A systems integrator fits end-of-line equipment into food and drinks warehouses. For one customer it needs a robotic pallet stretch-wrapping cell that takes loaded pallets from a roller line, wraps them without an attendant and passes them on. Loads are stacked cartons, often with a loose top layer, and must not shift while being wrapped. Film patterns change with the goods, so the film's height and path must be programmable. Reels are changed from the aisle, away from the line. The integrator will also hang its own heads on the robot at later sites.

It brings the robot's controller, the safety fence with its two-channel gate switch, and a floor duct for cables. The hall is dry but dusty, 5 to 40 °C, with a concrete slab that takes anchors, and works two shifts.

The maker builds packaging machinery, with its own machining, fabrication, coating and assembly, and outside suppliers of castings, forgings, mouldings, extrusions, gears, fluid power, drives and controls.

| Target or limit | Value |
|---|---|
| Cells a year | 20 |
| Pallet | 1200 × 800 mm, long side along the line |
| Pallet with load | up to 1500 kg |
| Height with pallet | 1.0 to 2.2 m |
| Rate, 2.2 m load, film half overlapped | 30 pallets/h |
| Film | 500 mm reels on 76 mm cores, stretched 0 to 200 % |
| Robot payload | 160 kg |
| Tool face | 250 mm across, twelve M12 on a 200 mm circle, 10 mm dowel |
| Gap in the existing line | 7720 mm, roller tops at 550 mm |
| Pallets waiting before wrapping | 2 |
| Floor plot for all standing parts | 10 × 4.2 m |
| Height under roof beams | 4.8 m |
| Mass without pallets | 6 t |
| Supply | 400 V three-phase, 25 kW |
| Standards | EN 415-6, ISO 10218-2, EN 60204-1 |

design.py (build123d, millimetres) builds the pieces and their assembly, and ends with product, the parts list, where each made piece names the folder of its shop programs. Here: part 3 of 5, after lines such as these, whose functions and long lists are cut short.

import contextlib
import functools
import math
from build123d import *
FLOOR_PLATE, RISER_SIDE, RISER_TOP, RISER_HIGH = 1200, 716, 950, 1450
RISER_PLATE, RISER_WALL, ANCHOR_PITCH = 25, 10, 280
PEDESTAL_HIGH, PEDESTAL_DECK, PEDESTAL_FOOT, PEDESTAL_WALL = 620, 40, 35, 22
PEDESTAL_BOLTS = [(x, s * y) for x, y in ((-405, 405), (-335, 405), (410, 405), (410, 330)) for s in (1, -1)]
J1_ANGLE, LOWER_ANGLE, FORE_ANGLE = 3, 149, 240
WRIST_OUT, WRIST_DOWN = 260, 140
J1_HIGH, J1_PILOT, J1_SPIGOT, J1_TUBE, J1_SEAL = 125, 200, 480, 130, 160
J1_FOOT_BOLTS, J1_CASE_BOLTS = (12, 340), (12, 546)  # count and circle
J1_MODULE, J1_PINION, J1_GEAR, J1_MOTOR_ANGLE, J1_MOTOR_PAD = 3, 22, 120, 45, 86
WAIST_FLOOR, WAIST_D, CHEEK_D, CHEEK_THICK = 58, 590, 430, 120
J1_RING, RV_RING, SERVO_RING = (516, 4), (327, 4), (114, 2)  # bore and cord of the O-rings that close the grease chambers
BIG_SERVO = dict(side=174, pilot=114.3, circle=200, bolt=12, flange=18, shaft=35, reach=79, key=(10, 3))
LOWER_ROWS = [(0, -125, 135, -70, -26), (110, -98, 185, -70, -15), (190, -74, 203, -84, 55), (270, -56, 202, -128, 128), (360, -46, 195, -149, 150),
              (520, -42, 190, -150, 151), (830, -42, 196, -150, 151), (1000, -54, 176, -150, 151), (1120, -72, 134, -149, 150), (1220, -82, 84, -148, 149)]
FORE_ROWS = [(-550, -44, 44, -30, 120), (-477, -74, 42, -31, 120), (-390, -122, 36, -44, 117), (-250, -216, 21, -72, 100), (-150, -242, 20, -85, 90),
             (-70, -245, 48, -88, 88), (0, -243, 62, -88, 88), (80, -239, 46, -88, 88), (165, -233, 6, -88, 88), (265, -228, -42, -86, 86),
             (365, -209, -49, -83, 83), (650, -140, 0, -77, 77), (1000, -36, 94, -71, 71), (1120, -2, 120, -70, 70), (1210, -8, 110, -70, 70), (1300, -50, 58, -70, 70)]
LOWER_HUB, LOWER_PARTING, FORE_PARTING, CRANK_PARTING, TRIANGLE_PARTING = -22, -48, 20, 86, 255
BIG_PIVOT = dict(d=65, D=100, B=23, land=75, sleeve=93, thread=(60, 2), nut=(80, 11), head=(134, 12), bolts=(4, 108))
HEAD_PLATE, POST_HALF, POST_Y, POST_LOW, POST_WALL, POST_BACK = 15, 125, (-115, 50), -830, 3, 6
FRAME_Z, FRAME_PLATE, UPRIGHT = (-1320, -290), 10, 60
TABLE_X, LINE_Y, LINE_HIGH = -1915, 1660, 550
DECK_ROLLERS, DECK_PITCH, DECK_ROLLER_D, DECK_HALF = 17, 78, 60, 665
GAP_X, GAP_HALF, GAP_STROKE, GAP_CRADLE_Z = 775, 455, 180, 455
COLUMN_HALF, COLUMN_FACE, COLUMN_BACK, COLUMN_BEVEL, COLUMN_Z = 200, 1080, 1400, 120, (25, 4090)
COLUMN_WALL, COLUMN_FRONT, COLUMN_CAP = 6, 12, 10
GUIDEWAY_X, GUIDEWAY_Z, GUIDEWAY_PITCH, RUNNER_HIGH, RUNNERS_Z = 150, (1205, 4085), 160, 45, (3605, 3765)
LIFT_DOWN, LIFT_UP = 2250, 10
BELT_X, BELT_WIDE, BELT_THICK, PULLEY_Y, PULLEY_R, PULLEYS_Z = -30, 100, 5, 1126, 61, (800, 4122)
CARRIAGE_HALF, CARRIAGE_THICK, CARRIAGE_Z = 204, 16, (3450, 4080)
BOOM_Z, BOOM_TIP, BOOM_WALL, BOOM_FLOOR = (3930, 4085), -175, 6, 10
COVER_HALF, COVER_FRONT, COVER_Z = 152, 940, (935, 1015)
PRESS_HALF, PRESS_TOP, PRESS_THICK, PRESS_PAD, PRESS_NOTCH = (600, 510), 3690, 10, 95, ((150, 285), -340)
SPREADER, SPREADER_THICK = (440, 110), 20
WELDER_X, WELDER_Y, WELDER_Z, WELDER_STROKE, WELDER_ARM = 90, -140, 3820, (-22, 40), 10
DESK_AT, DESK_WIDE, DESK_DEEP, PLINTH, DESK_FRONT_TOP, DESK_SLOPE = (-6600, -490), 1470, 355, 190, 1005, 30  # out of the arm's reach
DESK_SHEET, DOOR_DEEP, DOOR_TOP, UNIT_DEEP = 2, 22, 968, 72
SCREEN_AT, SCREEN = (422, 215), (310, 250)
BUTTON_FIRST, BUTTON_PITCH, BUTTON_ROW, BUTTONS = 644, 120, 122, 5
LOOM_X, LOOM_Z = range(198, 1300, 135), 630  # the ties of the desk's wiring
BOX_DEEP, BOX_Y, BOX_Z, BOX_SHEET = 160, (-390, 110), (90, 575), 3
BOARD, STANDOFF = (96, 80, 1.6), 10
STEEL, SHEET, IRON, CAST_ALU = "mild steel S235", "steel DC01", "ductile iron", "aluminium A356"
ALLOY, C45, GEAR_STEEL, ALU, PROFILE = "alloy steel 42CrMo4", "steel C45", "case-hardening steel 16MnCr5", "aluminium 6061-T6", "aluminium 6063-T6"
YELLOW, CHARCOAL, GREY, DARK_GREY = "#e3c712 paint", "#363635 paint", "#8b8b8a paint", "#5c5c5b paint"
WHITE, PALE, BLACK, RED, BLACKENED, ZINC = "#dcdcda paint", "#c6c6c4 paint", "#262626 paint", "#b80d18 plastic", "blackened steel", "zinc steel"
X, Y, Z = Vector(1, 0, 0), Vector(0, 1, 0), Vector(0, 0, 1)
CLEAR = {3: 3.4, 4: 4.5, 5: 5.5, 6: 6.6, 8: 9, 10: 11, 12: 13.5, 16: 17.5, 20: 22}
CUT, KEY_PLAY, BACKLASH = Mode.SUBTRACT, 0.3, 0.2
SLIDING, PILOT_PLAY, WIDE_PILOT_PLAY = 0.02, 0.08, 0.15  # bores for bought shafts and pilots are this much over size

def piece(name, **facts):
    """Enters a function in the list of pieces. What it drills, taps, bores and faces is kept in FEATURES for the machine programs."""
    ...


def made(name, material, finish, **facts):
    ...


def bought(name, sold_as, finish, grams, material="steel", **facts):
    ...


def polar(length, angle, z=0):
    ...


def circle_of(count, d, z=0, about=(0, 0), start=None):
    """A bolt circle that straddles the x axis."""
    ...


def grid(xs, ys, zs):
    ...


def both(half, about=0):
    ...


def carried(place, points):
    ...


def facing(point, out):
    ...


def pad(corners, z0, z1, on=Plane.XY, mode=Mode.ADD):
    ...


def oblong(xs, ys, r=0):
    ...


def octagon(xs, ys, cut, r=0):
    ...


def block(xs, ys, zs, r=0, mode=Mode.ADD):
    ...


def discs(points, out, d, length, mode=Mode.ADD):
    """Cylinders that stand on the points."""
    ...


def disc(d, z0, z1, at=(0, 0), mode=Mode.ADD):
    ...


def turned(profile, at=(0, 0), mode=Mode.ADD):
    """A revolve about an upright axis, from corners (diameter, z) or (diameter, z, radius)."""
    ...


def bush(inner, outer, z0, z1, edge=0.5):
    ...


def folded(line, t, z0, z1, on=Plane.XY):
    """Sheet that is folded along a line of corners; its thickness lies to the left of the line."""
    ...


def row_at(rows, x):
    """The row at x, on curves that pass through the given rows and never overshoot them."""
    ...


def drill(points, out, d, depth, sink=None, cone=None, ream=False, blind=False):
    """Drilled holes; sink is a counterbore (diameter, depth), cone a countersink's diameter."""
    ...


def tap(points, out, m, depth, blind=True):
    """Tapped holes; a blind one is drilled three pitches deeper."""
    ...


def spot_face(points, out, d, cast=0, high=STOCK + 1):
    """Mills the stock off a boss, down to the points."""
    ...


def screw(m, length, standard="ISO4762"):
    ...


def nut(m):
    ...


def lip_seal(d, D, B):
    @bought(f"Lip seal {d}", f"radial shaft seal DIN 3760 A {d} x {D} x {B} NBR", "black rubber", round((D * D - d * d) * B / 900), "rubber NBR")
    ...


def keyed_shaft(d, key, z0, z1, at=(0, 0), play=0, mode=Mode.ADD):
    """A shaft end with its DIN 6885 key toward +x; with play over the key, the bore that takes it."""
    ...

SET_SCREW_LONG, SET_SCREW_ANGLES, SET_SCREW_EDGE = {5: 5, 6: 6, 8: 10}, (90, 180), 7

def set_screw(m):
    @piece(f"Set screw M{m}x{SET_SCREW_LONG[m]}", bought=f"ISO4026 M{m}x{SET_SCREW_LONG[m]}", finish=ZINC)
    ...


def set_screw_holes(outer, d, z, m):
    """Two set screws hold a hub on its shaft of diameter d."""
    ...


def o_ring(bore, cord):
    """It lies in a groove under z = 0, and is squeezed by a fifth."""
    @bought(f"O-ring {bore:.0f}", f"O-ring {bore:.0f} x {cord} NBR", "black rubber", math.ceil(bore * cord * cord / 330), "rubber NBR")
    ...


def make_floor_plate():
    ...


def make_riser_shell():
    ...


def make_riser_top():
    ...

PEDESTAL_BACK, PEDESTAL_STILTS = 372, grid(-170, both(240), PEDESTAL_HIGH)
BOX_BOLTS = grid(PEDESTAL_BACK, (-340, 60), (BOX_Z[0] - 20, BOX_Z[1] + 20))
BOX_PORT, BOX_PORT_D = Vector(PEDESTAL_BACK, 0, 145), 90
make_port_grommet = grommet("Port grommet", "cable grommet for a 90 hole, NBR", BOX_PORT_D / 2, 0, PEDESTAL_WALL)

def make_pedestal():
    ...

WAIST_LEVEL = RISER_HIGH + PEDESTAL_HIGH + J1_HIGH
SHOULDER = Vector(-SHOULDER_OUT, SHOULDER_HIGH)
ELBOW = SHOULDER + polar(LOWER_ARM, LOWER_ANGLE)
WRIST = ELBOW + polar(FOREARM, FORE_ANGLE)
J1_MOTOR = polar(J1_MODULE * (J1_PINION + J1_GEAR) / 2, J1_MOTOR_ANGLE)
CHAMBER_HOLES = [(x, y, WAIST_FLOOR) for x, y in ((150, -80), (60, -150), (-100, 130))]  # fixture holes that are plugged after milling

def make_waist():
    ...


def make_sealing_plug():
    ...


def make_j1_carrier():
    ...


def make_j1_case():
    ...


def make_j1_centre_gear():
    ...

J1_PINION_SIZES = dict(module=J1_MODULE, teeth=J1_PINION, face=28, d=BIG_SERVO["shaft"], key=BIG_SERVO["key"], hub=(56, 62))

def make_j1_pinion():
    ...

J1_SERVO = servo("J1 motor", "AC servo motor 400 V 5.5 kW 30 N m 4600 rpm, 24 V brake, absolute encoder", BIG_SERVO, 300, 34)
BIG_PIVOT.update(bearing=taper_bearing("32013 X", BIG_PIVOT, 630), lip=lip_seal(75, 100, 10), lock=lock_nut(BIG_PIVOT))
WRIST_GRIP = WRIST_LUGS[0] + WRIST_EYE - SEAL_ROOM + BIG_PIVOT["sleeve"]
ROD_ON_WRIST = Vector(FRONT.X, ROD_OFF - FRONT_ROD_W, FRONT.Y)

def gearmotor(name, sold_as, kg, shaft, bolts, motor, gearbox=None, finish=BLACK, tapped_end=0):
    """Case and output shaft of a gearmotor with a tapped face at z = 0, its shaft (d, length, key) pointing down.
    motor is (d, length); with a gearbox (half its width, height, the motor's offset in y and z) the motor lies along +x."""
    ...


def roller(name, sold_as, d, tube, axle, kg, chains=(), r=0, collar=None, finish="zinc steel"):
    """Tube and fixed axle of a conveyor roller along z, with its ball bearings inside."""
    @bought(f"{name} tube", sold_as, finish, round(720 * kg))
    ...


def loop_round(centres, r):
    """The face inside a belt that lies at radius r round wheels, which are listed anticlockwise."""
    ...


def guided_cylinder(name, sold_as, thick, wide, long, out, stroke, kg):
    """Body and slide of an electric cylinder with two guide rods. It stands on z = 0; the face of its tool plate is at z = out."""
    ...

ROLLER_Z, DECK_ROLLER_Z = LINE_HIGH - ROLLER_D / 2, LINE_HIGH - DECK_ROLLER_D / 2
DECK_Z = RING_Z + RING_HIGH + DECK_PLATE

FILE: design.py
GAP_ROLLER = roller("Gap roller", "conveyor roller 60 x 3 on ball bearings", DECK_ROLLER_D, both(GAP_HALF - 6), both(GAP_HALF), 6)
GAP_CYLINDER = guided_cylinder("Gap cylinder", "guided electric cylinder 24 V 100 W, 2500 N, stroke 180, with brake", 70, 200, 255, GAP_CRADLE_Z, (-GAP_STROKE, 0), 9)


CYLINDER_FOOT, GAP_BOLTS = 8, grid(35, both(0.44 * 200), (0.15 * 255, 0.85 * 255))


@made("Cylinder foot", STEEL, DARK_GREY)
def make_cylinder_foot():
    with BuildPart() as p:
        folded([(-120, 0), (-35, 0), (-35, 240)], CYLINDER_FOOT, -105, 105, Plane.XZ)
        discs(grid(-95, both(70), 0), Z, 14, CYLINDER_FOOT, CUT)
        tap([q - X * 70 for q in GAP_BOLTS], X, 6, CYLINDER_FOOT, blind=False)
    return p.part


@made("Cradle rib", STEEL, DARK_GREY)
def make_cradle_rib():
    with BuildPart() as p:
        block(both(5), both(20), both(GAP_HALF - 20))
    return p.part


@made("Gap cradle", STEEL, DARK_GREY)
def make_gap_cradle():
    half = GAP_HALF + 10
    with BuildPart() as p:
        folded([(-half, LINE_HIGH - 6), (-half, GAP_CRADLE_Z), (half, GAP_CRADLE_Z), (half, LINE_HIGH - 6)], 10, -40, 40, Plane.YZ)
        drill(grid(0, both(33), GAP_CRADLE_Z), -Z, CLEAR[8], 10)
        for s in (1, -1):
            drill([(0, s * half, DECK_ROLLER_Z)], Y * s, CLEAR[10], 10)
    return p.part


# ---------------------------------------------------------------- Column
COLUMN_LINE = [(s * x, y) for s in (1, -1) for x, y in [(COLUMN_HALF, COLUMN_FACE + COLUMN_FRONT), (COLUMN_HALF, COLUMN_BACK - COLUMN_BEVEL), (COLUMN_HALF - COLUMN_BEVEL, COLUMN_BACK)][::s]]
GUIDEWAY_BOLTS = range(GUIDEWAY_Z[0] + GUIDEWAY_PITCH // 2, GUIDEWAY_Z[1], GUIDEWAY_PITCH)
CARRIAGE_BACK = COLUMN_FACE - RUNNER_HIGH
CARRIAGE_FACE = CARRIAGE_BACK - CARRIAGE_THICK
BUFFER_Z = CARRIAGE_Z[0] - LIFT_DOWN
COVER_BOLTS = grid(both(COVER_HALF + 22), COLUMN_FACE, (150, 850))
# Each end of the belt has a clamp. The lower one slides in slots, and two screws draw it toward the upper one
BELT_CLAMP, BELT_TAKE_UP, TENSION_X = 100, 16, 30
BELT_ENDS = [Pos(BELT_X, 0, 3750), Pos(BELT_X, 0, 3630) * Rot(0, 180, 0)]
BELT_BOLTS = grid(both(BELT_WIDE / 2 + 12), CARRIAGE_FACE, both(30))
PAWL_X, PAWL_Z = 56, 4040
CATCH_BOLTS = grid(both(55), CARRIAGE_FACE, 4010)
LIFT_MOTOR = gearmotor("Lift motor", "worm geared motor 400 V 1.5 kW 30:1, 47 rpm, 240 N m, with brake and encoder", 34, (35, 80, (10, 3)), (10, 130), (140, 380), (100, 92, 70, 36))
LIFT_PLATE_X, LIFT_PLATE, PULLEY_GRIP = BELT_X + BELT_WIDE / 2 + 10, 12, (35, 20, 8)
LIFT_MOTOR_AT = Location(Plane((LIFT_PLATE_X + LIFT_PLATE, PULLEY_Y, PULLEYS_Z[0]), x_dir=-Z, z_dir=X))


@made("Column foot", STEEL, GREY)
def make_column_foot():
    with BuildPart() as p:
        block(both(280), (900, 1490), (0, COLUMN_Z[0]), 30)
        discs(grid(both(240), (950, 1195, 1440), 0), Z, 26, COLUMN_Z[0], CUT)
        disc(120, 0, COLUMN_Z[0], (0, 1260), CUT)  # over the floor duct
    return p.part


@made("Column shell", STEEL, GREY)
def make_column_shell():
    with BuildPart() as p:
        folded(COLUMN_LINE, COLUMN_WALL, *COLUMN_Z)
        tie_holes("Column shell", COLUMN_WALL)
    return p.part


CABLE_ARM = 6
# The fixed and the travelling end of the cable loop
LOOP_ENDS = [Location(Plane(at, x_dir=-Z, z_dir=X)) for at in ((COLUMN_HALF + CABLE_ARM, 1460, 2400), (CARRIAGE_HALF + BOOM_WALL + CABLE_ARM, 1190, 3520))]


def cable_arm():
    """It carries one end of the cable loop, back from the turning load"""
    with BuildPart() as p:
        block(both(30), (-220, 30), (-CABLE_ARM, 0), 5)
        tie_holes("Cable arm", CABLE_ARM)
    return p.part


make_cable_arm = made("Cable arm", STEEL, GREY)(cable_arm)
make_boom_cable_arm = piece("Boom cable arm", folder="cable_arm", material=STEEL, finish=YELLOW)(cable_arm)


@made("Column front", STEEL, "#70706e paint")
def make_column_front():
    face = Plane.XZ.offset(-COLUMN_FACE - COLUMN_FRONT)
    with BuildPart() as p:
        pad(oblong(both(COLUMN_HALF), COLUMN_Z), 0, COLUMN_FRONT, face)
        pad(oblong(both(COVER_HALF - 2), (250, 925), 10), 0, COLUMN_FRONT, face, CUT)
        pad(oblong(both(BELT_WIDE / 2 + 12, BELT_X), both(85, PULLEYS_Z[1]), 10), 0, COLUMN_FRONT, face, CUT)
        with BuildSketch(face):  # the fall catch drops into these
            with Locations([(PAWL_X, z) for z in range(1360, 4000, GUIDEWAY_PITCH)]):
                RectangleRounded(24, 90, 6)
        extrude(amount=COLUMN_FRONT, mode=CUT)
        tap(grid(both(GUIDEWAY_X), COLUMN_FACE, [*GUIDEWAY_BOLTS, BUFFER_Z - 45, BUFFER_Z - 75]), -Y, 8, COLUMN_FRONT, blind=False)
        tap(COVER_BOLTS, -Y, 6, COLUMN_FRONT, blind=False)
    return p.part


@made("Column cap", STEEL, "#b4b4b4 paint")
def make_column_cap():
    half, back, (x0, x1), front = COLUMN_HALF + 8, COLUMN_BACK + 8, both(BELT_WIDE / 2 + 10, BELT_X), CARRIAGE_FACE - 2
    with BuildPart() as p:
        pad([(half, front, 10), (half, back - COLUMN_BEVEL, 60), (half - COLUMN_BEVEL, back, 60), (COLUMN_BEVEL - half, back, 60), (-half, back - COLUMN_BEVEL, 60),
             (-half, front, 10), (x0, front), (x0, PULLEY_Y + 80, 8), (x1, PULLEY_Y + 80, 8), (x1, front)], COLUMN_Z[1], COLUMN_Z[1] + COLUMN_CAP)
    return p.part


@made("Pulley cheek", STEEL, DARK_GREY)
def make_pulley_cheek():
    low = COLUMN_Z[1] + COLUMN_CAP - PULLEYS_Z[1]
    with BuildPart() as p:
        pad([(-60, low), (60, low), (25, 28, 15), (-25, 28, 15)], -5, 5, Plane.YZ)
        discs([-X * 5], X, CLEAR[10], 10, CUT)
    return p.part


@made("Lift plate", STEEL, GREY)
def make_lift_plate():
    with BuildPart() as p:
        block(both(90), (-85, COLUMN_BACK - COLUMN_WALL - PULLEY_Y), (-LIFT_PLATE, 0))
        disc(50, -LIFT_PLATE, 0, mode=CUT)
        block(both(22), (-90, 0), (-LIFT_PLATE, 0), mode=CUT)
        drill(circle_of(4, LIFT_MOTOR[0].bolts[1], -LIFT_PLATE), -Z, CLEAR[10], LIFT_PLATE, cone=22.4)
    return p.part


def belt_pulley():
    half, d = BELT_WIDE / 2 + 1, 2 * PULLEY_R
    turned([(0, -half - 3), (d + 14, -half - 3), (d + 14, -half), (d, -half), (d, half), (d + 14, half), (d + 14, half + 3), (0, half + 3)])


@bought("Lift pulley", "timing pulley AT10, 40 teeth, 100 wide, bore 35 with keyway", "aluminium", 3200, "aluminium")
def make_lift_pulley():
    with BuildPart() as p:
        belt_pulley()
        keyed_shaft(*LIFT_MOTOR[0].shaft, -60, 60, play=KEY_PLAY, mode=CUT)
        set_screw_holes(2 * PULLEY_R, *PULLEY_GRIP)
    return p.part


@bought("Return pulley wheel", "idler pulley AT10, 40 teeth, 100 wide, on ball bearings", DARK_GREY, 3300, "aluminium")
def make_return_pulley():
    with BuildPart() as p:
        belt_pulley()
        disc(25.06, -60, 60, mode=CUT)
    return p.part


@bought("Return pulley axle", "idler pulley AT10, 40 teeth, 100 wide, on ball bearings", "steel", 400)
def make_return_axle():
    half = BELT_WIDE / 2 + 12
    with BuildPart() as p:
        disc(25, -half, half)
        for out in (Z, -Z):
            tap([out * half], out, 10, 20)
    return p.part


@bought("Lift belt", "timing belt 100 AT10 with steel cords", "#3a3a3a rubber", 4400, "TPU")
def make_lift_belt():
    wheels = [(PULLEY_Y, z) for z in PULLEYS_Z]
    with BuildPart() as p:
        extrude(Plane.YZ * loop_round(wheels, PULLEY_R + BELT_THICK), amount=BELT_WIDE / 2, both=True)
        extrude(Plane.YZ * loop_round(wheels, PULLEY_R), amount=BELT_WIDE / 2, both=True, mode=CUT)
    return p.part


GUIDEWAY = "profile rail guide HGR30 x 2880 with two ball runners HGH30CA"


@bought("Guideway rail", GUIDEWAY, "#808080 steel", 12900)
def make_guideway_rail():
    with BuildPart() as p:
        pad([(s * x, y) for s in (1, -1) for x, y in [(14, 0), (14, -8), (10, -12), (14, -17), (14, -26)][::s]], *GUIDEWAY_Z)
        drill(grid(0, -26, GUIDEWAY_BOLTS), -Y, CLEAR[8], 26, sink=(14, 12))
    return p.part


@bought("Guideway runner", GUIDEWAY, "steel", 880)
def make_guideway_runner():
    with BuildPart() as p:
        block(both(30), (-RUNNER_HIGH, -6), both(49))
        pad([(s * x, y) for s in (1, -1) for x, y in [(14.04, 0), (14.04, -8), (10.04, -12), (14.04, -17), (14.04, -26.04)][::s]], -50, 50, mode=CUT)
        tap(grid(both(20), -RUNNER_HIGH, both(20)), -Y, 8, 11)
    return p.part


@bought("Lift buffer", "end stop with rubber buffer for size 30 rail", GREY, 600)
def make_lift_buffer():
    with BuildPart() as p:
        block(both(20), (-60, 0), (-95, -20), 4)
        disc(30, -20, 0, (0, -44))
        drill(grid(0, -60, (-45, -75)), -Y, CLEAR[8], 60, sink=(14, 46))
    return p.part


COVER_RISE = math.degrees(math.atan2(COVER_Z[1] - COVER_Z[0], COLUMN_FACE - COVER_FRONT - 20))


@made("Foot cover", SHEET, "#7c7a76 paint")
def make_foot_cover():
    half, (low, high) = COVER_HALF, COVER_Z
    with BuildPart() as p:
        folded([(half + 38, COLUMN_FACE), (half - 2, COLUMN_FACE), (half - 2, COVER_FRONT + 2), (2 - half, COVER_FRONT + 2), (2 - half, COLUMN_FACE), (-half - 38, COLUMN_FACE)],
               2, COLUMN_Z[0] + 12, high)
        pad([(COVER_FRONT - 5, low), (COVER_FRONT + 10, low), (COLUMN_FACE - 10, high), (COVER_FRONT - 5, high + 1)], -200, 200, Plane.YZ, CUT)
        discs(COVER_BOLTS, -Y, CLEAR[6], 2, CUT)
    return p.part


@made("Foot cover lid", SHEET, "#a2a2a0 paint")
def make_foot_cover_lid():
    with BuildPart() as p:
        block(both(COVER_HALF), (0, round(math.hypot(COVER_Z[1] - COVER_Z[0], COLUMN_FACE - COVER_FRONT - 20))), (0, 2))
        block(both(BELT_WIDE / 2 + 6, BELT_X), (122, 200), (0, 2), 3, CUT)
    return p.part


# ---------------------------------------------------------------- Carriage, boom and press plate
BELT_FRONT = PULLEY_Y - PULLEY_R - BELT_THICK
TENSION_SCREW = Vector(TENSION_X, (CARRIAGE_BACK + BELT_FRONT) / 2, BELT_CLAMP / 2)
RUNNER_BOLTS = grid([x + k for x in both(GUIDEWAY_X) for k in both(20)], CARRIAGE_FACE, [z + k for z in RUNNERS_Z for k in both(20)])
HUB_Z, HUB_BOLTS, HUB_LONG = PRESS_TOP + SPREADER_THICK, (4, 124), 130
SPREADER_BOLTS = grid((-400, -200, 300, 400), both(80), HUB_Z)
SPIN_MOTOR = gearmotor("Spin motor", "worm geared motor 400 V 0.37 kW 70:1, 20 rpm, 110 N m, with encoder and a 4-way slip ring on its hollow shaft", 16,
                       (40, BOOM_Z[0] + BOOM_FLOOR - HUB_Z, (12, 3)), (10, 130), (135, 240), (92, 100, 0, 72), "#454545 paint", 16)
WELDER_CYLINDER = guided_cylinder("Welder cylinder", "guided electric cylinder 24 V 40 W, 300 N, stroke 62", 44, 140, 200, 290, WELDER_STROKE, 3)
WELDER_AT = Location(Plane((WELDER_X, WELDER_Y, WELDER_Z), x_dir=Z, z_dir=-Y))
WELDER_BOLTS = grid(22, both(0.44 * 140), (30, 170))
BAR_Y, BAR_Z, BAR_X = -PRESS_HALF[1] - 4 + WELDER_STROKE[0] - 6, PRESS_TOP - 95, (-300, WELDER_X + 35)
POST_BOLTS = [Vector(q.X, q.Y, PRESS_TOP - PRESS_THICK) for q in carried(WELDER_AT, WELDER_BOLTS)]
ANVIL_BOLTS = grid((-250, 0), 25 - PRESS_HALF[1], PRESS_TOP)


@made("Carriage plate", STEEL, YELLOW)
def make_carriage_plate():
    with BuildPart() as p:
        block(both(CARRIAGE_HALF), (CARRIAGE_FACE, CARRIAGE_BACK), CARRIAGE_Z)
        block(both(12, PAWL_X), (CARRIAGE_FACE, CARRIAGE_BACK), (PAWL_Z - 3, CARRIAGE_Z[1]), mode=CUT)
        with BuildSketch(Plane.XZ.offset(-CARRIAGE_BACK)):
            with Locations([(q.X, q.Z) for q in carried(BELT_ENDS[1], BELT_BOLTS)]):
                SlotCenterToCenter(BELT_TAKE_UP, CLEAR[10] + 0.6, rotation=90)
        extrude(amount=CARRIAGE_THICK, mode=CUT)
        drill(RUNNER_BOLTS, -Y, CLEAR[8], CARRIAGE_THICK)
        drill(carried(BELT_ENDS[0], BELT_BOLTS), -Y, CLEAR[10], CARRIAGE_THICK)
        tap(CATCH_BOLTS, -Y, 10, CARRIAGE_THICK, blind=False)
    return p.part


def boom_side(s):
    outer, (low, top) = s * (CARRIAGE_HALF + BOOM_WALL), BOOM_Z
    with BuildPart() as p:
        folded([(outer, CARRIAGE_Z[0]), (outer, top), (outer - s * 50, top)][::s], BOOM_WALL, -COLUMN_FACE, -BOOM_TIP, Plane.XZ)
        pad([(BOOM_TIP, low), (950, low, 30), (970, CARRIAGE_Z[0]), (COLUMN_FACE - 8, CARRIAGE_Z[0]), (COLUMN_FACE - 8, top - 40), (CARRIAGE_FACE - 8, top - 40, 4),
             (CARRIAGE_FACE - 8, top + 1), (20, top + 1), (20, top - 22), (BOOM_TIP, low + 62)], -300, 300, Plane.YZ, Mode.INTERSECT)
        tie_holes("Right boom side" if s > 0 else "Left boom side", BOOM_WALL)
    return p.part


@made("Left boom side", STEEL, YELLOW)
def make_left_boom_side():
    return boom_side(-1)


@made("Right boom side", STEEL, YELLOW)
def make_right_boom_side():
    return boom_side(1)


@made("Boom floor", STEEL, YELLOW)
def make_boom_floor():
    low = BOOM_Z[0]
    with BuildPart() as p:
        folded([(BOOM_TIP, low + 68), (BOOM_TIP, low), (CARRIAGE_FACE, low)], BOOM_FLOOR, -CARRIAGE_HALF, CARRIAGE_HALF, Plane.YZ)
        disc(60, low, low + BOOM_FLOOR, mode=CUT)
        discs(circle_of(4, SPIN_MOTOR[0].bolts[1], low), Z, CLEAR[10], BOOM_FLOOR, CUT)
    return p.part


@made("Boom bridge", STEEL, YELLOW)
def make_boom_bridge():
    with BuildPart() as p:
        block(both(CARRIAGE_HALF + BOOM_WALL - 50), (350, 640), (BOOM_Z[1] - BOOM_WALL, BOOM_Z[1]))
        tie_holes("Boom bridge", BOOM_WALL)
    return p.part


@made("Belt block", ALU, "aluminium")
def make_belt_block():
    with BuildPart() as p:
        block(both(BELT_WIDE / 2 + 25), (CARRIAGE_BACK, BELT_FRONT), both(BELT_CLAMP / 2))
        drill([TENSION_SCREW], Z, CLEAR[10], BELT_CLAMP)
        tap([(-TENSION_X, TENSION_SCREW.Y, -BELT_CLAMP / 2)], -Z, 10, 32)
        drill([q + Y * CARRIAGE_THICK for q in BELT_BOLTS], -Y, CLEAR[10], BELT_FRONT - CARRIAGE_BACK)
    return p.part


@bought("Belt clamp", "toothed clamp plate for belt 100 AT10", "aluminium", 600, "aluminium")
def make_belt_clamp():
    with BuildPart() as p:
        block(both(BELT_WIDE / 2 + 25), (BELT_FRONT, BELT_FRONT + 15), both(BELT_CLAMP / 2))
        block(both(BELT_WIDE / 2 + 1), (BELT_FRONT, BELT_FRONT + BELT_THICK), both(BELT_CLAMP / 2), mode=CUT)
        tap([(q.X, BELT_FRONT, q.Z) for q in BELT_BOLTS], -Y, 10, 15, blind=False)
    return p.part


@bought("Fall catch", "inertia safety catch with sprung pawl, 500 kg", "#a8935a paint", 4500)
def make_fall_catch():
    with BuildPart() as p:
        pad([(CARRIAGE_FACE, 3975), (CARRIAGE_FACE, 4078), (CARRIAGE_FACE - 10, 4078), (CARRIAGE_FACE - 10, 4125, 5), (CARRIAGE_FACE - 45, 4125, 12), (CARRIAGE_FACE - 45, 3975)], -78, 78, Plane.YZ)
        block(both(9, PAWL_X), (CARRIAGE_FACE, COLUMN_FACE - 3), (PAWL_Z, PAWL_Z + 25))  # its pawl, held back
        drill([q - Y * 45 for q in CATCH_BOLTS], -Y, CLEAR[10], 45, sink=(18, 33))
    return p.part


@made("Press hub", C45, ZINC)
def make_press_hub():
    with BuildPart() as p:
        turned([(40 + SLIDING, 0), (148, 0), (150, 1), (150, 15), (84, 15), (84, HUB_LONG - 2), (80, HUB_LONG), (42, HUB_LONG), (40 + SLIDING, HUB_LONG - 1)])
        keyed_shaft(*SPIN_MOTOR[0].shaft, 0, HUB_LONG, play=KEY_PLAY, mode=CUT)
        drill(circle_of(*HUB_BOLTS), -Z, CLEAR[10], 15)
    return p.part


@made("Spreader", ALU, "#b5b2a6 aluminium")
def make_spreader():
    with BuildPart() as p:
        block(both(SPREADER[0]), both(SPREADER[1]), (PRESS_TOP, HUB_Z), 10)
        drill([Z * HUB_Z], Z, CLEAR[16], SPREADER_THICK)
        drill(SPREADER_BOLTS, Z, CLEAR[8], SPREADER_THICK)
        tap(circle_of(*HUB_BOLTS, HUB_Z), Z, 10, SPREADER_THICK, blind=False)
    return p.part


def press_outline(z0, z1):
    pad(octagon(both(PRESS_HALF[0]), both(PRESS_HALF[1]), 70, 20), z0, z1)
    block(PRESS_NOTCH[0], (-PRESS_HALF[1] - 30, PRESS_NOTCH[1]), (z0, z1), 20, CUT)


@made("Press plate", ALU, "#d5d6d0 aluminium")
def make_press_plate():
    with BuildPart() as p:
        press_outline(PRESS_TOP - PRESS_THICK, PRESS_TOP)
        disc(40, PRESS_TOP - PRESS_THICK, PRESS_TOP, mode=CUT)
        tap([q - Z * SPREADER_THICK for q in SPREADER_BOLTS], Z, 8, PRESS_THICK, blind=False)
        tap(ANVIL_BOLTS, Z, 6, PRESS_THICK, blind=False)
        drill(POST_BOLTS, -Z, CLEAR[6], PRESS_THICK, cone=13.5)
        tie_holes("Press plate", PRESS_THICK)
    return p.part


@made("Press pad", "foam", "#4b4b49 foam")
def make_press_pad():
    with BuildPart() as p:
        press_outline(-PRESS_PAD, 0)
        disc(40, -PRESS_PAD, 0, mode=CUT)
    return p.part


@made("Welder post", ALU, "aluminium")
def make_welder_post():
    high = WELDER_Z - 22 - PRESS_TOP
    with BuildPart() as p:
        block(both(75), both(10), (0, high))
        for z, out in ((0, -Z), (high, Z)):
            tap(grid(both(WELDER_BOLTS[-1].Y), 0, z), out, 6, 14)
    return p.part


@made("Welder arm", STEEL, "#d2a90c paint")
def make_welder_arm():
    root, foot = WELDER_Y - 290, BAR_Y - 20
    with BuildPart() as p:
        folded([(foot, BAR_Z - 22), (foot, PRESS_TOP - 10), (root, WELDER_Z - 40), (root, WELDER_Z + 25)], WELDER_ARM, WELDER_X - 34, WELDER_X + 34, Plane.YZ)
        discs(grid(both(0.165 * 140, WELDER_X), root, WELDER_Z), -Y, CLEAR[8], WELDER_ARM, CUT)
        discs(grid(both(18, WELDER_X), foot, BAR_Z), -Y, CLEAR[8], WELDER_ARM, CUT)
    return p.part


@bought("Welding bar", "impulse sealing bar 24 V 150 W with cutting wire, PTFE face and thermal cut-out", "#a39572 paint", 900, "aluminium")
def make_welding_bar():
    with BuildPart() as p:
        block(BAR_X, (BAR_Y - 20, BAR_Y), both(17, BAR_Z))
        block((BAR_X[0] + 10, 40), (BAR_Y, BAR_Y + 6), both(6, BAR_Z))
        tap(grid(both(18, WELDER_X), BAR_Y - 20, BAR_Z), -Y, 8, 12)
    return p.part


@made("Welding anvil", "stainless steel 304", "#3d3d3d steel")
def make_welding_anvil():
    front = -PRESS_HALF[1] - 3
    with BuildPart() as p:
        folded([(front + 48, PRESS_TOP + 2), (front - 1, PRESS_TOP + 2), (front - 1, BAR_Z - 12)], 2, BAR_X[0], 50, Plane.YZ)
        discs(ANVIL_BOLTS, Z, CLEAR[6], 2, CUT)
    return p.part


# ---------------------------------------------------------------- Control desk
DESK_BACK_TOP = DESK_FRONT_TOP + DESK_DEEP * math.tan(math.radians(DESK_SLOPE))
DESK_PANEL = Pos(0, 0, DESK_FRONT_TOP) * Rot(DESK_SLOPE, 0, 0)
BUTTON_PLACES = grid([BUTTON_FIRST + k * BUTTON_PITCH for k in range(BUTTONS + 1)], BUTTON_ROW, 0)
DOOR_SPLIT, VENTS, VENT, SWITCH, SWITCH_AT, BEACON_AT = 780, [(272, 762), (1280, 328)], (204, 138), (152, 144), (1022, 735), (165, 800)
HINGE_PIN, HINGE_FLANGE, DOOR_SWING, MULLION, LOCK_AT = 8, 18, 106, (60, 10), (50, 580)
HINGES_Z = PLINTH + 120, DOOR_TOP - 45
DOOR_LOW, DOOR_EDGES = PLINTH - 8, [(0, DOOR_SPLIT - 2), (DOOR_SPLIT + 2, DESK_WIDE)]
PANEL_Y = DESK_DEEP - DESK_SHEET - 25
# What the mounting panel carries: name, what it is, width, height, depth, kg, and the middle of each copy
SWITCHGEAR = [("Inverter pair", "two-axis inverter 400 V 2 x 0.75 kW with safe torque off", 100, 260, 190, 4, [(265, 425)]),
              ("Inverter", "frequency inverter 400 V 3 kW with safe torque off", 100, 260, 190, 3, [(400 + 135 * k, 425) for k in range(4)]),
              ("Power supply", "power supply 400 V to 24 V 30 A, outputs fused at 6 A and 20 A", 110, 130, 150, 2.5, [(1075, 430)]),
              ("Controller", "PLC 24 V with 32 inputs, 32 outputs and fieldbus", 220, 130, 120, 1.2, [(1280, 430)]),
              ("Safety relay", "two-channel safety relay 24 V", 67.5, 110, 115, 0.4, [(1385, 755)]),
              ("Contactor", "contactor 400 V 40 A, 24 V coil with suppressor", 55, 110, 120, 0.9, [(400, 755), (265, 755), (1075, 755)]),
              ("Circuit breaker", "circuit breaker 400 V 3 x 20 A", 55, 110, 95, 0.5, [(535, 755)]),
              ("Earth terminal", "earth terminal block, bonded to the panel by its screws", 20, 50, 70, 0.1, [(940, 530)])]


def bezel_bolts(size, at=(0, 0), z=0):
    return grid(both(size[0] / 2 - 6, at[0]), both(size[1] / 2 - 24, at[1]), z)


def panel_cut_out(size, at, on):
    pad(oblong(both(size[0] / 2 - 12, at[0]), both(size[1] / 2 - 12, at[1]), 2), -3, 1, Plane(on), CUT)
    discs(carried(on, bezel_bolts(size, at)), -Plane(on).z_dir, CLEAR[4], 3, CUT)


@made("Plinth half", STEEL, CHARCOAL)
def make_plinth_half():
    x, y = DESK_WIDE / 2 - 4, (DESK_DEEP - DOOR_DEEP) / 2 - 6
    with BuildPart() as p:
        folded([(3 - x, -y), (x, -y), (x, y)], 3, 0, PLINTH)
    return p.part


@made("Desk back", SHEET, WHITE)
def make_desk_back():
    t = DESK_SHEET
    with BuildPart() as p:
        folded([(DOOR_DEEP, PLINTH), (DESK_DEEP, PLINTH), (DESK_DEEP, round(DESK_BACK_TOP) - 4)], t, t, DESK_WIDE - t, Plane.YZ)
        block((240, 1020), (160, 260), (PLINTH, PLINTH + t), 10, CUT)  # over the floor duct
    return p.part


def desk_side(beacon):
    under = DESK_SHEET / math.cos(math.radians(DESK_SLOPE))
    front = DESK_FRONT_TOP + DOOR_DEEP * math.tan(math.radians(DESK_SLOPE))
    with BuildPart() as p:
        pad([(DOOR_DEEP, PLINTH), (DESK_DEEP, PLINTH), (DESK_DEEP, DESK_BACK_TOP - under), (DOOR_DEEP, front - under)], 0, DESK_SHEET, Plane.YZ)
        if beacon:
            discs([(0, *BEACON_AT)], X, 22.5, DESK_SHEET, CUT)
    return p.part


@made("Desk left side", SHEET, WHITE)
def make_desk_left_side():
    return desk_side(True)


@made("Desk right side", SHEET, WHITE)
def make_desk_right_side():
    return desk_side(False)


@made("Desk top", SHEET, WHITE)
def make_desk_top():
    with BuildPart() as p:
        folded([(DESK_DEEP, DESK_BACK_TOP), (0, DESK_FRONT_TOP), (0, DOOR_TOP + 4)], DESK_SHEET, 0, DESK_WIDE, Plane.YZ)
        panel_cut_out(SCREEN, SCREEN_AT, DESK_PANEL)
        discs(carried(DESK_PANEL, BUTTON_PLACES), -Plane(DESK_PANEL).z_dir, 22.5, 3, CUT)  # IEC 60947 22 mm buttons
    return p.part


@made("Plinth tie", STEEL, CHARCOAL)
def make_plinth_tie():
    """It takes a floor anchor"""
    with BuildPart() as p:
        block(both(25), both((DESK_DEEP - DOOR_DEEP) / 2 - 9), (0, 10))
        disc(14, 0, 10, (0, 20), CUT)
    return p.part


@made("Mullion", STEEL, WHITE)
def make_mullion():
    top = DESK_FRONT_TOP + DOOR_DEEP * math.tan(math.radians(DESK_SLOPE)) - DESK_SHEET / math.cos(math.radians(DESK_SLOPE))
    with BuildPart() as p:
        block(both(MULLION[0] / 2, DOOR_SPLIT), (DOOR_DEEP, DOOR_DEEP + MULLION[1]), (PLINTH + DESK_SHEET, top))
    return p.part


def door(edges, flanges, lock, vent, switch=None):
    """The flange at the hinge is short, to swing past the side; the other one shuts on the mullion."""
    with BuildPart() as p:
        folded([(edges[0], flanges[0]), (edges[0], 0), (edges[1], 0), (edges[1], flanges[1])], DESK_SHEET, DOOR_LOW, DOOR_TOP)
        discs([(DOOR_SPLIT + lock, 0, LOCK_AT[1])], Y, 22.5, DESK_SHEET, CUT)
        panel_cut_out(VENT, vent, Location(Plane.XZ))
        if switch:
            panel_cut_out(SWITCH, switch, Location(Plane.XZ))
    return p.part


@made("Left door", SHEET, WHITE)
def make_left_door():
    return door(DOOR_EDGES[0], (HINGE_FLANGE, DOOR_DEEP), -LOCK_AT[0], VENTS[0])

@made("Right door", SHEET, WHITE)
def make_right_door():
    return door(DOOR_EDGES[1], (DOOR_DEEP, HINGE_FLANGE), LOCK_AT[0], VENTS[1], SWITCH_AT)


def door_sill(edges):
    """It keeps fingers out from under the door"""
    with BuildPart() as p:
        block((edges[0] + 2 * DESK_SHEET, edges[1] - 2 * DESK_SHEET), (DESK_SHEET, HINGE_FLANGE), (DOOR_LOW + 3, DOOR_LOW + 3 + DESK_SHEET))
    return p.part


@made("Left door sill", SHEET, WHITE)
def make_left_door_sill():
    return door_sill(DOOR_EDGES[0])


@made("Right door sill", SHEET, WHITE)
def make_right_door_sill():
    return door_sill(DOOR_EDGES[1])


@bought("Door hinge leaf", "concealed weld-on cabinet hinge", ZINC, 110)
def make_door_hinge_leaf():
    with BuildPart() as p:
        pad([(HINGE_PIN, HINGE_PIN - 3), (30, HINGE_PIN - 3, 6), (30, 34, 6), (8, 34), (8, 60), (DESK_SHEET, 60), (DESK_SHEET, 27), (24, 27), (24, HINGE_PIN + 3),
             (HINGE_PIN, HINGE_PIN + 3)], -12, 12)
        disc(5, -24, 24, (HINGE_PIN, HINGE_PIN))
    return p.part


@bought("Door hinge knuckle", "concealed weld-on cabinet hinge", ZINC, 50)
def make_door_hinge_knuckle():
    with BuildPart() as p:
        block((4, 22), (DESK_SHEET, 13), both(25))
        block((4, 22), (4, 13), both(12.1), mode=CUT)
        disc(5.1, -25, 25, (HINGE_PIN, HINGE_PIN), CUT)
    return p.part


@made("Mounting panel", SHEET, WHITE)
def make_mounting_panel():
    back = DESK_DEEP - DESK_SHEET
    with BuildPart() as p:
        folded([(40, back), (40, PANEL_Y), (DESK_WIDE - 40, PANEL_Y), (DESK_WIDE - 40, back)], 3, 260, 950)
        tap([(x, PANEL_Y, z + k) for *_, high, _, _, places in SWITCHGEAR for x, z in places for k in both(high / 2 + 10)], -Y, 5, 3, blind=False)
        tie_holes("Mounting panel", 3)
    return p.part


def switchgear(name, sold_as, wide, high, deep, kg):
    @bought(name, sold_as, "#55595e plastic", 1000 * kg, "plastic")
    def make_switchgear():
        with BuildPart() as p:
            block(both(wide / 2), both(high / 2 + 20), (0, 5), 3)
            block(both(wide / 2), both(high / 2), (5, deep), 3)
            drill(grid(0, both(high / 2 + 10), 5), Z, CLEAR[5], 5)
        return p.part
    return make_switchgear


def panel_unit(size, proud):
    """A bezel in front of the sheet, and a body that fills the cut-out."""
    block(both(size[0] / 2), both(size[1] / 2), (0, proud), 6)
    block(both(size[0] / 2 - 12.5), both(size[1] / 2 - 12.5), (-UNIT_DEEP, 0), 2)
    tap(bezel_bolts(size), -Z, 4, 6.5, blind=False)


TOUCH_PANEL = "touch panel 12 inch 24 V"


@bought("Touch panel", TOUCH_PANEL, "#5a5a5a plastic", 2300, "plastic")
def make_touch_panel():
    with BuildPart() as p:
        panel_unit(SCREEN, 7)
        block(both(SCREEN[0] / 2 - 36), both(SCREEN[1] / 2 - 34), (4, 7), mode=CUT)
    return p.part


@bought("Touch panel screen", TOUCH_PANEL, "#b9cbd8 plastic", 300, "plastic")
def make_touch_screen():
    with BuildPart() as p:
        block(both(SCREEN[0] / 2 - 36), both(SCREEN[1] / 2 - 34), (4, 6))
    return p.part


BARREL_PROFILE = [(0, -UNIT_DEEP), (19, -UNIT_DEEP), (19, -30), (22, -30), (22, 0)]
BARREL = [{"male": True, "d": 22, "pitch": 1.5, "from": [0, 0, -30], "to": [0, 0, 0]}]


@bought("Ring nut", "ring nut M22x1.5", "black plastic", 3, "plastic", threads=[{"male": False, "d": 22, "pitch": 1.5, "from": [0, 0, 0], "to": [0, 0, 8]}])
def make_ring_nut():
    with BuildPart() as p:
        bush(22, 30, 0, 8)
    return p.part


@bought("Push button", "push button 22 mm 24 V", "black plastic", 40, "plastic", threads=BARREL)
def make_push_button():
    with BuildPart() as p:
        turned([*BARREL_PROFILE, (34, 0), (34, 12), (26, 12), (26, 17, 3), (0, 17)])
    return p.part


DOOR_LOCK, CAM_Z = "quarter-turn cabinet lock with friction spring, square key and cam", -DOOR_DEEP - MULLION[1]


@bought("Door lock housing", DOOR_LOCK, WHITE, 60, threads=BARREL)
def make_door_lock_housing():
    with BuildPart() as p:
        turned([(14.1, 3), (28, 3), (28, 0), (22, 0), (22, CAM_Z + 0.1), (10.1, CAM_Z + 0.1), (10.1, -3), (14.1, -3)])
        discs([(7.5, -5.5, CAM_Z + 1), (-5.5, 7.5, CAM_Z + 1)], -Z, 3, 5)
    return p.part


@bought("Door lock spindle", DOOR_LOCK, WHITE, 25)
def make_door_lock_spindle():
    with BuildPart() as p:
        turned([(0, 2), (14, 2), (14, -2.9), (10, -2.9), (10, CAM_Z), (0, CAM_Z)])
        block(both(3.5), both(3.5), (CAM_Z - 5.5, CAM_Z))
        block(both(3.5), both(3.5), (-2, 2), mode=CUT)
        tap([Z * (CAM_Z - 5.5)], -Z, 5, 12)
    return p.part


@bought("Door lock cam", DOOR_LOCK, ZINC, 15)
def make_door_lock_cam():
    with BuildPart() as p:
        disc(14, CAM_Z - 6, CAM_Z)
        pad([(0, CAM_Z - 6), (40, CAM_Z - 6), (40, CAM_Z), (0, CAM_Z)], -4, 4, Plane.XZ)
        pad([(-4, CAM_Z - 1.5), (-1, CAM_Z), (-4, CAM_Z)], 15, 40, Plane.YZ, CUT)  # lead-in
        block(both(3.5), both(3.5), (CAM_Z - 6, CAM_Z), mode=CUT)
    return p.part


STOP_BUTTON = "emergency stop button 22 mm, two channels, with collar"


@bought("Stop button", STOP_BUTTON, "#e8b414 plastic", 70, "plastic", threads=BARREL)
def make_stop_button():
    with BuildPart() as p:
        turned([*BARREL_PROFILE, (66, 0), (66, 2), (30, 2), (30, 18), (0, 18)])
    return p.part


@bought("Stop button head", STOP_BUTTON, RED, 20, "plastic")
def make_stop_button_head():
    with BuildPart() as p:
        turned([(0, 18), (44, 18), (44, 36, 9), (0, 36)])
    return p.part


BEACON = "signal lamp 24 V amber, panel mounted"


@bought("Signal lamp base", BEACON, "#77777a plastic", 120, "plastic", threads=BARREL)
def make_beacon_base():
    with BuildPart() as p:
        block(both(52), both(52), (0, 14), 10)
        turned([*BARREL_PROFILE, (0, 0)])
    return p.part


@bought("Signal lamp dome", BEACON, "#d99a3e plastic", 60, "plastic")
def make_beacon_dome():
    with BuildPart() as p:
        turned([(0, 14), (76, 14), (70, 80, 22), (0, 80)])
    return p.part


@bought("Filter fan", "filter fan 24 V 8 W with louvre", "#565656 plastic", 600, "plastic")
def make_filter_fan():
    with BuildPart() as p:
        panel_unit(VENT, 10)
        with Locations(grid(0, range(-48, 49, 16), 10)):
            Box(VENT[0] - 30, 5, 6, mode=CUT)
    return p.part


@bought("Main switch", "main switch 400 V 63 A with door handle", "#484848 plastic", 900, "plastic")
def make_main_switch():
    with BuildPart() as p:
        panel_unit(SWITCH, 14)
        disc(56, 14, 55)
        block((-30, 140), both(14), (38, 62), 8)
    return p.part


# ---------------------------------------------------------------- Connector box and brake board
BOX_BACK = PEDESTAL_BACK + BOX_DEEP
LID_BOLTS = [grid(both(45, BOX_BACK - 75), BOX_Y[1] - 14, z) for z in (BOX_Z[0] - BOX_SHEET, BOX_Z[1] + BOX_SHEET)]
SOCKET_AT = Location(Plane((BOX_BACK + BOX_SHEET, BOX_PORT.Y, BOX_PORT.Z), x_dir=Y, z_dir=X))
BOARD_AT = Location(Plane((BOX_BACK + BOX_SHEET - STANDOFF, -40, 400), x_dir=-Y, z_dir=-X))
SOCKET_BOLTS, BOARD_BOLTS = grid(both(51.5), both(16), 0), grid(both(BOARD[0] / 2 - 6), both(BOARD[1] / 2 - 6), 0)  # size 16 B housing: 103 x 32


@made("Box body", SHEET, PALE)
def make_box_body():
    (low, high), x = BOX_Z, PEDESTAL_BACK
    with BuildPart() as p:
        folded([(x, high + 34), (x, high), (BOX_BACK, high), (BOX_BACK, low), (x, low), (x, low - 34)], BOX_SHEET, -BOX_Y[1], -BOX_Y[0], Plane.XZ)
        discs(BOX_BOLTS, X, CLEAR[8], BOX_SHEET, CUT)
        pad(oblong(both(41), both(24), 2), -BOX_SHEET, 0, Plane(SOCKET_AT), CUT)
        drill(carried(SOCKET_AT, SOCKET_BOLTS), X, CLEAR[4], BOX_SHEET)
        drill([q + X * STANDOFF for q in carried(BOARD_AT, BOARD_BOLTS)], X, 4.2, BOX_SHEET)
        for bolts, out in zip(LID_BOLTS, (-Z, Z)):
            tap(bolts, out, 3, BOX_SHEET, blind=False)
    return p.part


@made("Box side", SHEET, PALE)
def make_box_side():
    with BuildPart() as p:
        block((PEDESTAL_BACK, BOX_BACK + BOX_SHEET), (BOX_Y[0] - BOX_SHEET, BOX_Y[0]), (BOX_Z[0] - BOX_SHEET, BOX_Z[1] + BOX_SHEET))
    return p.part


@made("Box lid", SHEET, PALE)
def make_box_lid():
    low, high, y = LID_BOLTS[0][0].Z, LID_BOLTS[1][0].Z, BOX_Y[1] + 2
    with BuildPart() as p:
        folded([(y - 28, high), (y, high), (y, low), (y - 28, low)], 2, PEDESTAL_BACK + 2 * BOX_SHEET + 1, BOX_BACK + BOX_SHEET, Plane.YZ)
        for bolts, out in zip(LID_BOLTS, (-Z, Z)):
            discs(bolts, out, CLEAR[3], 2, CUT)
    return p.part


@bought("Base socket", "heavy-duty bulkhead socket, size 16 B, modular inserts of 40 A and 10 A", "#9a9da0 paint", 300, "aluminium")
def make_base_socket():
    with BuildPart() as p:
        block(both(57), both(28), (0, 4), 5)
        block(both(40.5), both(23.5), (-14, 28), 3)
        block(both(37), both(21.8), (14, 28), 2, CUT)
        drill([q + Z * 4 for q in SOCKET_BOLTS], Z, CLEAR[4], 4)
    return p.part


@piece("Standoff", bought=f"STANDOFF M3x{STANDOFF}")
def make_standoff():
    with BuildPart() as p:
        bush(3, 4.2, 0, STANDOFF, 0.1)
    return p.part


@made("Brake board", "FR4", "green plastic")
def make_brake_board():
    with BuildPart() as p:
        block(both(BOARD[0] / 2), both(BOARD[1] / 2), (0, BOARD[2]))
        discs(BOARD_BOLTS, Z, 3.2, BOARD[2], CUT)
    return p.part


# ---------------------------------------------------------------- Where the cables are tied
TIE_SADDLE, TIE_FOOT = Vector(16, 0, 11), 4


def far_wall(rows, x):
    _, y0, y1, w0, _ = row_at(rows, x)
    return x, round((y0 + y1) / 2), round(w0) + 2


# Each tie mount: the piece that it is screwed to, the screw's place on that piece, the way out of the face, and the way along the cable
TIES = {"pedestal": ("Pedestal", (215, 0, PEDESTAL_FOOT), Z, -X),
        "waist far": ("Waist", (0, 135, WAIST_FLOOR), Z, Y),
        "waist near": ("Waist", (-30, -130, WAIST_FLOOR), Z, polar(1, 258)),
        "waist front": ("Waist", (-110, -10, WAIST_FLOOR), Z, -X),
        "shoulder": ("Lower arm", (-22, 25, LOWER_HUB - 1), Z, polar(1, 12)),
        "lower arm": ("Lower arm", far_wall(LOWER_ROWS, 930), -Z, polar(1, -20)),
        "elbow": ("Elbow shaft", (0, 0, BIG_PIVOT["head"][1]), Z, polar(1, 110)),
        "forearm top": ("Forearm", far_wall(FORE_ROWS, 370), -Z, polar(1, 8)),
        "forearm end": ("Forearm", far_wall(FORE_ROWS, 960), -Z, polar(1, 195)),
        "wrist": ("Wrist shaft", (0, 0, -WRIST_GRIP - BIG_PIVOT["nut"][1] - 3), -Z, polar(1, 232)),
        "horn": ("Wrist housing", (-WRIST_OUT, ROD_ON_WRIST.Y + 48, 115), Y, -Z),
        "post foot": ("Post back", (0, POST_Y[1], -780), Y, -Z),
        "post": ("Post back", (62, POST_Y[1], -470), Y, Z),
        "film frame": ("Frame top", (165, 250, FRAME_PLATE), Z, polar(1, 65)),
        "column foot": ("Column shell", (40, COLUMN_BACK, 450), Y, Z),
        "column low": ("Column shell", (40, COLUMN_BACK, 1100), Y, Z),
        "column high": ("Column shell", (40, COLUMN_BACK, 1750), Y, Z),
        "column top": ("Column shell", (40, COLUMN_BACK, 2400), Y, Z),
        "loop": ("Cable arm", (0, 0, 0), Z, X),
        "carriage": ("Boom cable arm", (0, 0, 0), Z, X),
        "boom": ("Right boom side", (CARRIAGE_HALF + BOOM_WALL, 820, 4010), X, -Y),
        "bridge": ("Boom bridge", (20, 480, BOOM_Z[1]), Z, polar(1, 245)),
        "deck": ("Deck plate", (0, 280, DECK_Z), Z, Y),
        "press": ("Press plate", (260, -270, PRESS_TOP), Z, Y),
        **{f"desk {x}": ("Mounting panel", (x - TIE_SADDLE.X, PANEL_Y, LOOM_Z), -Y, X) for x in LOOM_X}}


def tie_holes(name, sheet=0, faced=False):
    """Taps a piece for its tie mounts: through a sheet, or blind."""
    for _, point, out, _ in (tie for tie in TIES.values() if tie[0] == name):
        if faced:
            spot_face([point], out, 50, high=6)
        tap([point], out, 6, sheet or 10, blind=not sheet)


@bought("Tie mount", "screw-on saddle mount for 9 mm cable ties, PA66", "black plastic", 4, "PA6")
def make_tie_mount():
    with BuildPart() as p:
        block((-8, TIE_SADDLE.X + 7), both(7), (0, TIE_FOOT), 2)
        tie_saddle()
        disc(CLEAR[6], 0, TIE_FOOT, mode=CUT)
    return p.part


@bought("Tie pad", "self-adhesive mount 38 x 38 for 9 mm cable ties, PA66", "white plastic", 6, "PA6")
def make_tie_pad():
    with BuildPart() as p:
        block(both(19, TIE_SADDLE.X), both(19), (0, TIE_FOOT), 2)
        tie_saddle()
    return p.part


def tie_saddle():
    block(both(7, TIE_SADDLE.X), both(7), (0, TIE_SADDLE.Z), 2)
    block(both(5, TIE_SADDLE.X), both(7), (TIE_FOOT, TIE_SADDLE.Z - 3), mode=CUT)


STUD_COLLAR = 6


@bought("Earth stud", "weld-on earth stud M6 with collar and serrated nut", "copper", 12)
def make_earth_stud():
    with BuildPart() as p:
        turned([(0, 0), (12, 0), (12, STUD_COLLAR), (6, STUD_COLLAR), (6, 15), (0, 15)])
        with BuildSketch(Plane.XY.offset(STUD_COLLAR + 1.2)):
            RegularPolygon(5, 6, major_radius=False)
        extrude(amount=5)
    return p.part


# ---------------------------------------------------------------- Putting together
PLACES, BODIES, JOINS, JOINTS, LOOPS, COUPLES, DRIVES, STOPS, MOUNTED, WHERE, MOUNTS = {}, {"frame": []}, [], [], [], [], [], [], [], {}, {}
ORDER = [[]]


def way_of(place, way):
    return [round(v, 6) for v in (place * Pos(Vector(way))).position - place.position]


def point_of(place, point=(0, 0, 0)):
    return [round(v, 3) for v in (place * Pos(Vector(point))).position]


def copy_of(make, place, body):
    PLACES.setdefault(make.title, []).append(place)
    name = f"{make.title}-{len(PLACES[make.title])}"
    BODIES.setdefault(body, []).append(name)
    WHERE[name] = place
    return name


def step(names, place, way, travel, path=None, **how):
    moves = how if "in_place" in how else {"path": [way_of(place, leg) for leg in path]} if path else {"from": way_of(place, way), "travel": travel}
    ORDER[-1].append({"put": list(names), **moves})


def put(make, place, body="frame", way=Z, travel=150, join=None, **how):
    """One copy, which comes from way in its own frame; join is (kind, copies)."""
    name = copy_of(make, place, body)
    step([name], place, way, travel, **how)
    JOINS.extend([name, other, join[0]] for other in (join[1:] if join else ()))
    return name


def put_unit(parts, place, way=Z, travel=150, **how):
    """The parts of a bought unit, as (piece, body) or (piece, body, place in the unit)."""
    names = [copy_of(make, place * own[0] if own else place, body) for make, body, *own in parts]
    step(names, place, way, travel, **how)
    return names


def fasten(make, place, points, out, body="frame", travel=None, path=None):
    """Screws or nuts on the points of a face that looks along out."""
    names = [copy_of(make, place * facing(p, out), body) for p in points]
    step(names, place, out, travel if travel or path else int(make.title.rpartition("x")[2]) + 15, path)
    return names


@contextlib.contextmanager
def group(name, place=Location(), way=Z, travel=600, **how):
    """What is put inside is built aside, and then goes in as one."""
    ORDER.append([])
    yield
    steps = ORDER.pop()
    ORDER[-1].append({"group": name, "steps": steps})
    step(["@" + name], place, way, travel, **how)


def joint(name, on, moves, place, limits=None, kind="hinge", axis=Z, **more):
    JOINTS.append({"name": name, "type": kind, "on": on, "moves": moves, "at": point_of(place), "axis": way_of(place, axis), **({"range": list(limits)} if limits else {}), **more})


def drive(name, by, rated, peak, speed, brake=True):
    DRIVES.append({"joint": name, "by": list(by), "rated": rated, "peak": peak, "speed": speed, "brake": brake})


def fit_ties(host, body="frame", path=None):
    for name, (on, point, out, along) in TIES.items():
        if on == host:
            place = WHERE[f"{host}-1"] * Location(Plane(point, x_dir=along, z_dir=out))
            MOUNTS[name] = put(make_tie_mount, place, body, travel=30, path=path)
            fasten(screw(6, 12, "ISO7380"), place, [Z * TIE_FOOT], Z, body, path=path)


def fit_hub(make, place, body, grip, **how):
    """A keyed hub slides onto its shaft; grip is the shaft's diameter, and the level and size of the set screws."""
    name = put(make, place, body, **how)
    fit_set_screws(place, body, *grip)
    return name


def fit_set_screws(place, body, d, z, m):
    for angle in SET_SCREW_ANGLES:
        fasten(set_screw(m), place, [polar(d / 2 + SET_SCREW_LONG[m], angle, z)], polar(1, angle), body, 50)


def fit_pinion(make, sizes, place, body):
    return fit_hub(make, place, body, (sizes["d"], sizes["hub"][1] - SET_SCREW_EDGE, 8), way=-Z)


def fit_servo(parts, sizes, place, on, rotor, length, make_gear, below, grip):
    """A motor takes its reducer's input gear, and goes onto its pilot with it. The rotor has a hinge of its own."""
    with group(rotor.replace("rotor", "motor"), place, travel=200):
        stator, shaft, _ = put_unit(zip(parts, (on, rotor, on)), place)
        wheel = fit_hub(make_gear, place * Pos(0, 0, -below), rotor, grip, way=-Z)
    fasten(screw(sizes["bolt"], length), place, circle_of(4, sizes["circle"], sizes["flange"]), Z, on)
    joint(rotor, on, rotor, place)
    return stator, shaft, wheel


def fit_earth_stud(name, host, point, out, toward, body="frame"):
    MOUNTS[name] = put(make_earth_stud, WHERE[host] * Location(Plane(point, x_dir=toward, z_dir=out)), body, travel=30, join=("weld", host))


ARM = Rot(0, 0, J1_ANGLE)


def side(point, angle=0, w=0):
    """A place in the arm's plane; its z is w."""
    return ARM * Location(Plane.XZ) * Pos(point.X, point.Y, w) * Rot(0, 0, angle)


PEDESTAL_AT, WAIST_AT = Pos(0, 0, RISER_HIGH), ARM * Pos(0, 0, WAIST_LEVEL)
LOWER_AT, FORE_AT, WRIST_AT = side(SHOULDER, LOWER_ANGLE), side(ELBOW, FORE_ANGLE), ARM * Pos(WRIST.X, 0, WRIST.Y)
HEAD_AT = WRIST_AT * Pos(-WRIST_OUT, 0, -WRIST_DOWN) * Rot(0, 0, -J1_ANGLE)


def fit_riser():
    plate = put(make_floor_plate, Location())
    first = put(make_riser_shell, Pos(0, 0, RISER_PLATE), join=("weld", plate))
    second = put(make_riser_shell, Pos(0, 0, RISER_PLATE) * Rot(0, 0, 180), way=X, join=("weld", plate, first))
    put(make_riser_top, Pos(0, 0, RISER_HIGH - RISER_PLATE), join=("weld", first, second))
    fit_earth_stud("riser earth", plate, (140, FLOOR_PLATE / 2 - 30, RISER_PLATE), Z, Y)
    pedestal = put(make_pedestal, PEDESTAL_AT)
    put(make_port_grommet, PEDESTAL_AT * facing(BOX_PORT, X), travel=40, join=("press", pedestal))
    fit_ties("Pedestal", path=[(0, 0, 100), (220, 0, 0), (0, 600, 0)])
    fasten(screw(20, 60), PEDESTAL_AT, [(x, y, PEDESTAL_FOOT) for x, y in PEDESTAL_BOLTS], Z)
    MOUNTED.append(plate)


def fit_box():
    with group("connector box", way=X, travel=100):
        body = put(make_box_body, PEDESTAL_AT)
        put(make_box_side, PEDESTAL_AT, way=-Y, join=("weld", body))
        board, socket = PEDESTAL_AT * BOARD_AT, PEDESTAL_AT * SOCKET_AT
        for q in BOARD_BOLTS:
            put(make_standoff, board * Pos(q - Z * STANDOFF), way=-Z, travel=30, join=("press", body))
        put(make_brake_board, board, travel=200)
        fasten(screw(3, 8), board, [q + Z * BOARD[2] for q in BOARD_BOLTS], Z)
        put(make_base_socket, socket, travel=50)
        fasten(screw(4, 12), socket, [q + Z * 4 for q in SOCKET_BOLTS], Z)
        fasten(nut(4), socket, [q - Z * BOX_SHEET for q in SOCKET_BOLTS], -Z, travel=20)
    fasten(screw(8, 12), PEDESTAL_AT, [q + X * BOX_SHEET for q in BOX_BOLTS], X)


def close_box():
    put(make_box_lid, PEDESTAL_AT, way=Y, travel=60)
    for bolts, out in zip(LID_BOLTS, (-Z, Z)):
        fasten(screw(3, 6, "ISO7380"), PEDESTAL_AT, [q + out * 2 for q in bolts], out)


def fit_waist():
    seat = PEDESTAL_AT * Pos(0, 0, PEDESTAL_HIGH)
    with group("waist"):
        waist = put(make_waist, WAIST_AT, "waist")
        fit_ties("Waist", "waist")
        put(J1_LIP, WAIST_AT * Pos(0, 0, WAIST_FLOOR - 2), "waist", join=("press", waist))
        for q in CHAMBER_HOLES:
            put(make_sealing_plug, WAIST_AT * Pos(q), "waist", travel=30, join=("press", waist))
        put(o_ring(*J1_RING), WAIST_AT, "waist", -Z)
        carrier, _, wheel = put_unit([(make_j1_carrier, "frame"), (make_j1_case, "waist", ARM), (make_j1_centre_gear, "J1 gear", ARM * Rot(0, 0, J1_MOTOR_ANGLE))], seat, -Z)
        fasten(screw(12, 60), WAIST_AT, circle_of(*J1_CASE_BOLTS, -40, start=0), -Z, "waist")
    fasten(screw(16, 65), seat, circle_of(*J1_FOOT_BOLTS, -PEDESTAL_DECK), -Z, path=[(0, 0, -220), (-45, 0, 0), (0, -700, 0)])
    motor, mesh = WAIST_AT * Pos(J1_MOTOR + Z * J1_MOTOR_PAD) * Rot(0, 0, 90), Rot(0, 0, J1_MOTOR_ANGLE + 90 + 180 / J1_PINION)
    put(o_ring(*SERVO_RING), motor, "waist")
    with group("J1 motor"):
        stator, rotor, _ = put_unit([(J1_SERVO[0], "waist"), (J1_SERVO[1], "J1 rotor", mesh), (J1_SERVO[2], "waist")], motor)
        pinion = fit_pinion(make_j1_pinion, J1_PINION_SIZES, motor * Pos(0, 0, 6.5 - J1_MOTOR_PAD) * mesh, "J1 rotor")
    fasten(screw(12, 35), motor, circle_of(4, BIG_SERVO["circle"], BIG_SERVO["flange"]), Z, "waist")
    joint("J1", "frame", "waist", WAIST_AT, (-180 - J1_ANGLE, 180 - J1_ANGLE))
    joint("J1 gear", "waist", "J1 gear", WAIST_AT)
    joint("J1 rotor", "waist", "J1 rotor", motor)
    COUPLES.append({"follows": "J1 gear", "drive": "J1", "ratio": 37.34, "between": [wheel, carrier], "unit": True})
    COUPLES.append({"follows": "J1 rotor", "drive": "J1 gear", "ratio": -J1_GEAR / J1_PINION, "between": [pinion, wheel]})
    drive("J1", (stator, rotor), 4800, 12000, 130)


J1_LIP = lip_seal(J1_TUBE, J1_SEAL, 12)
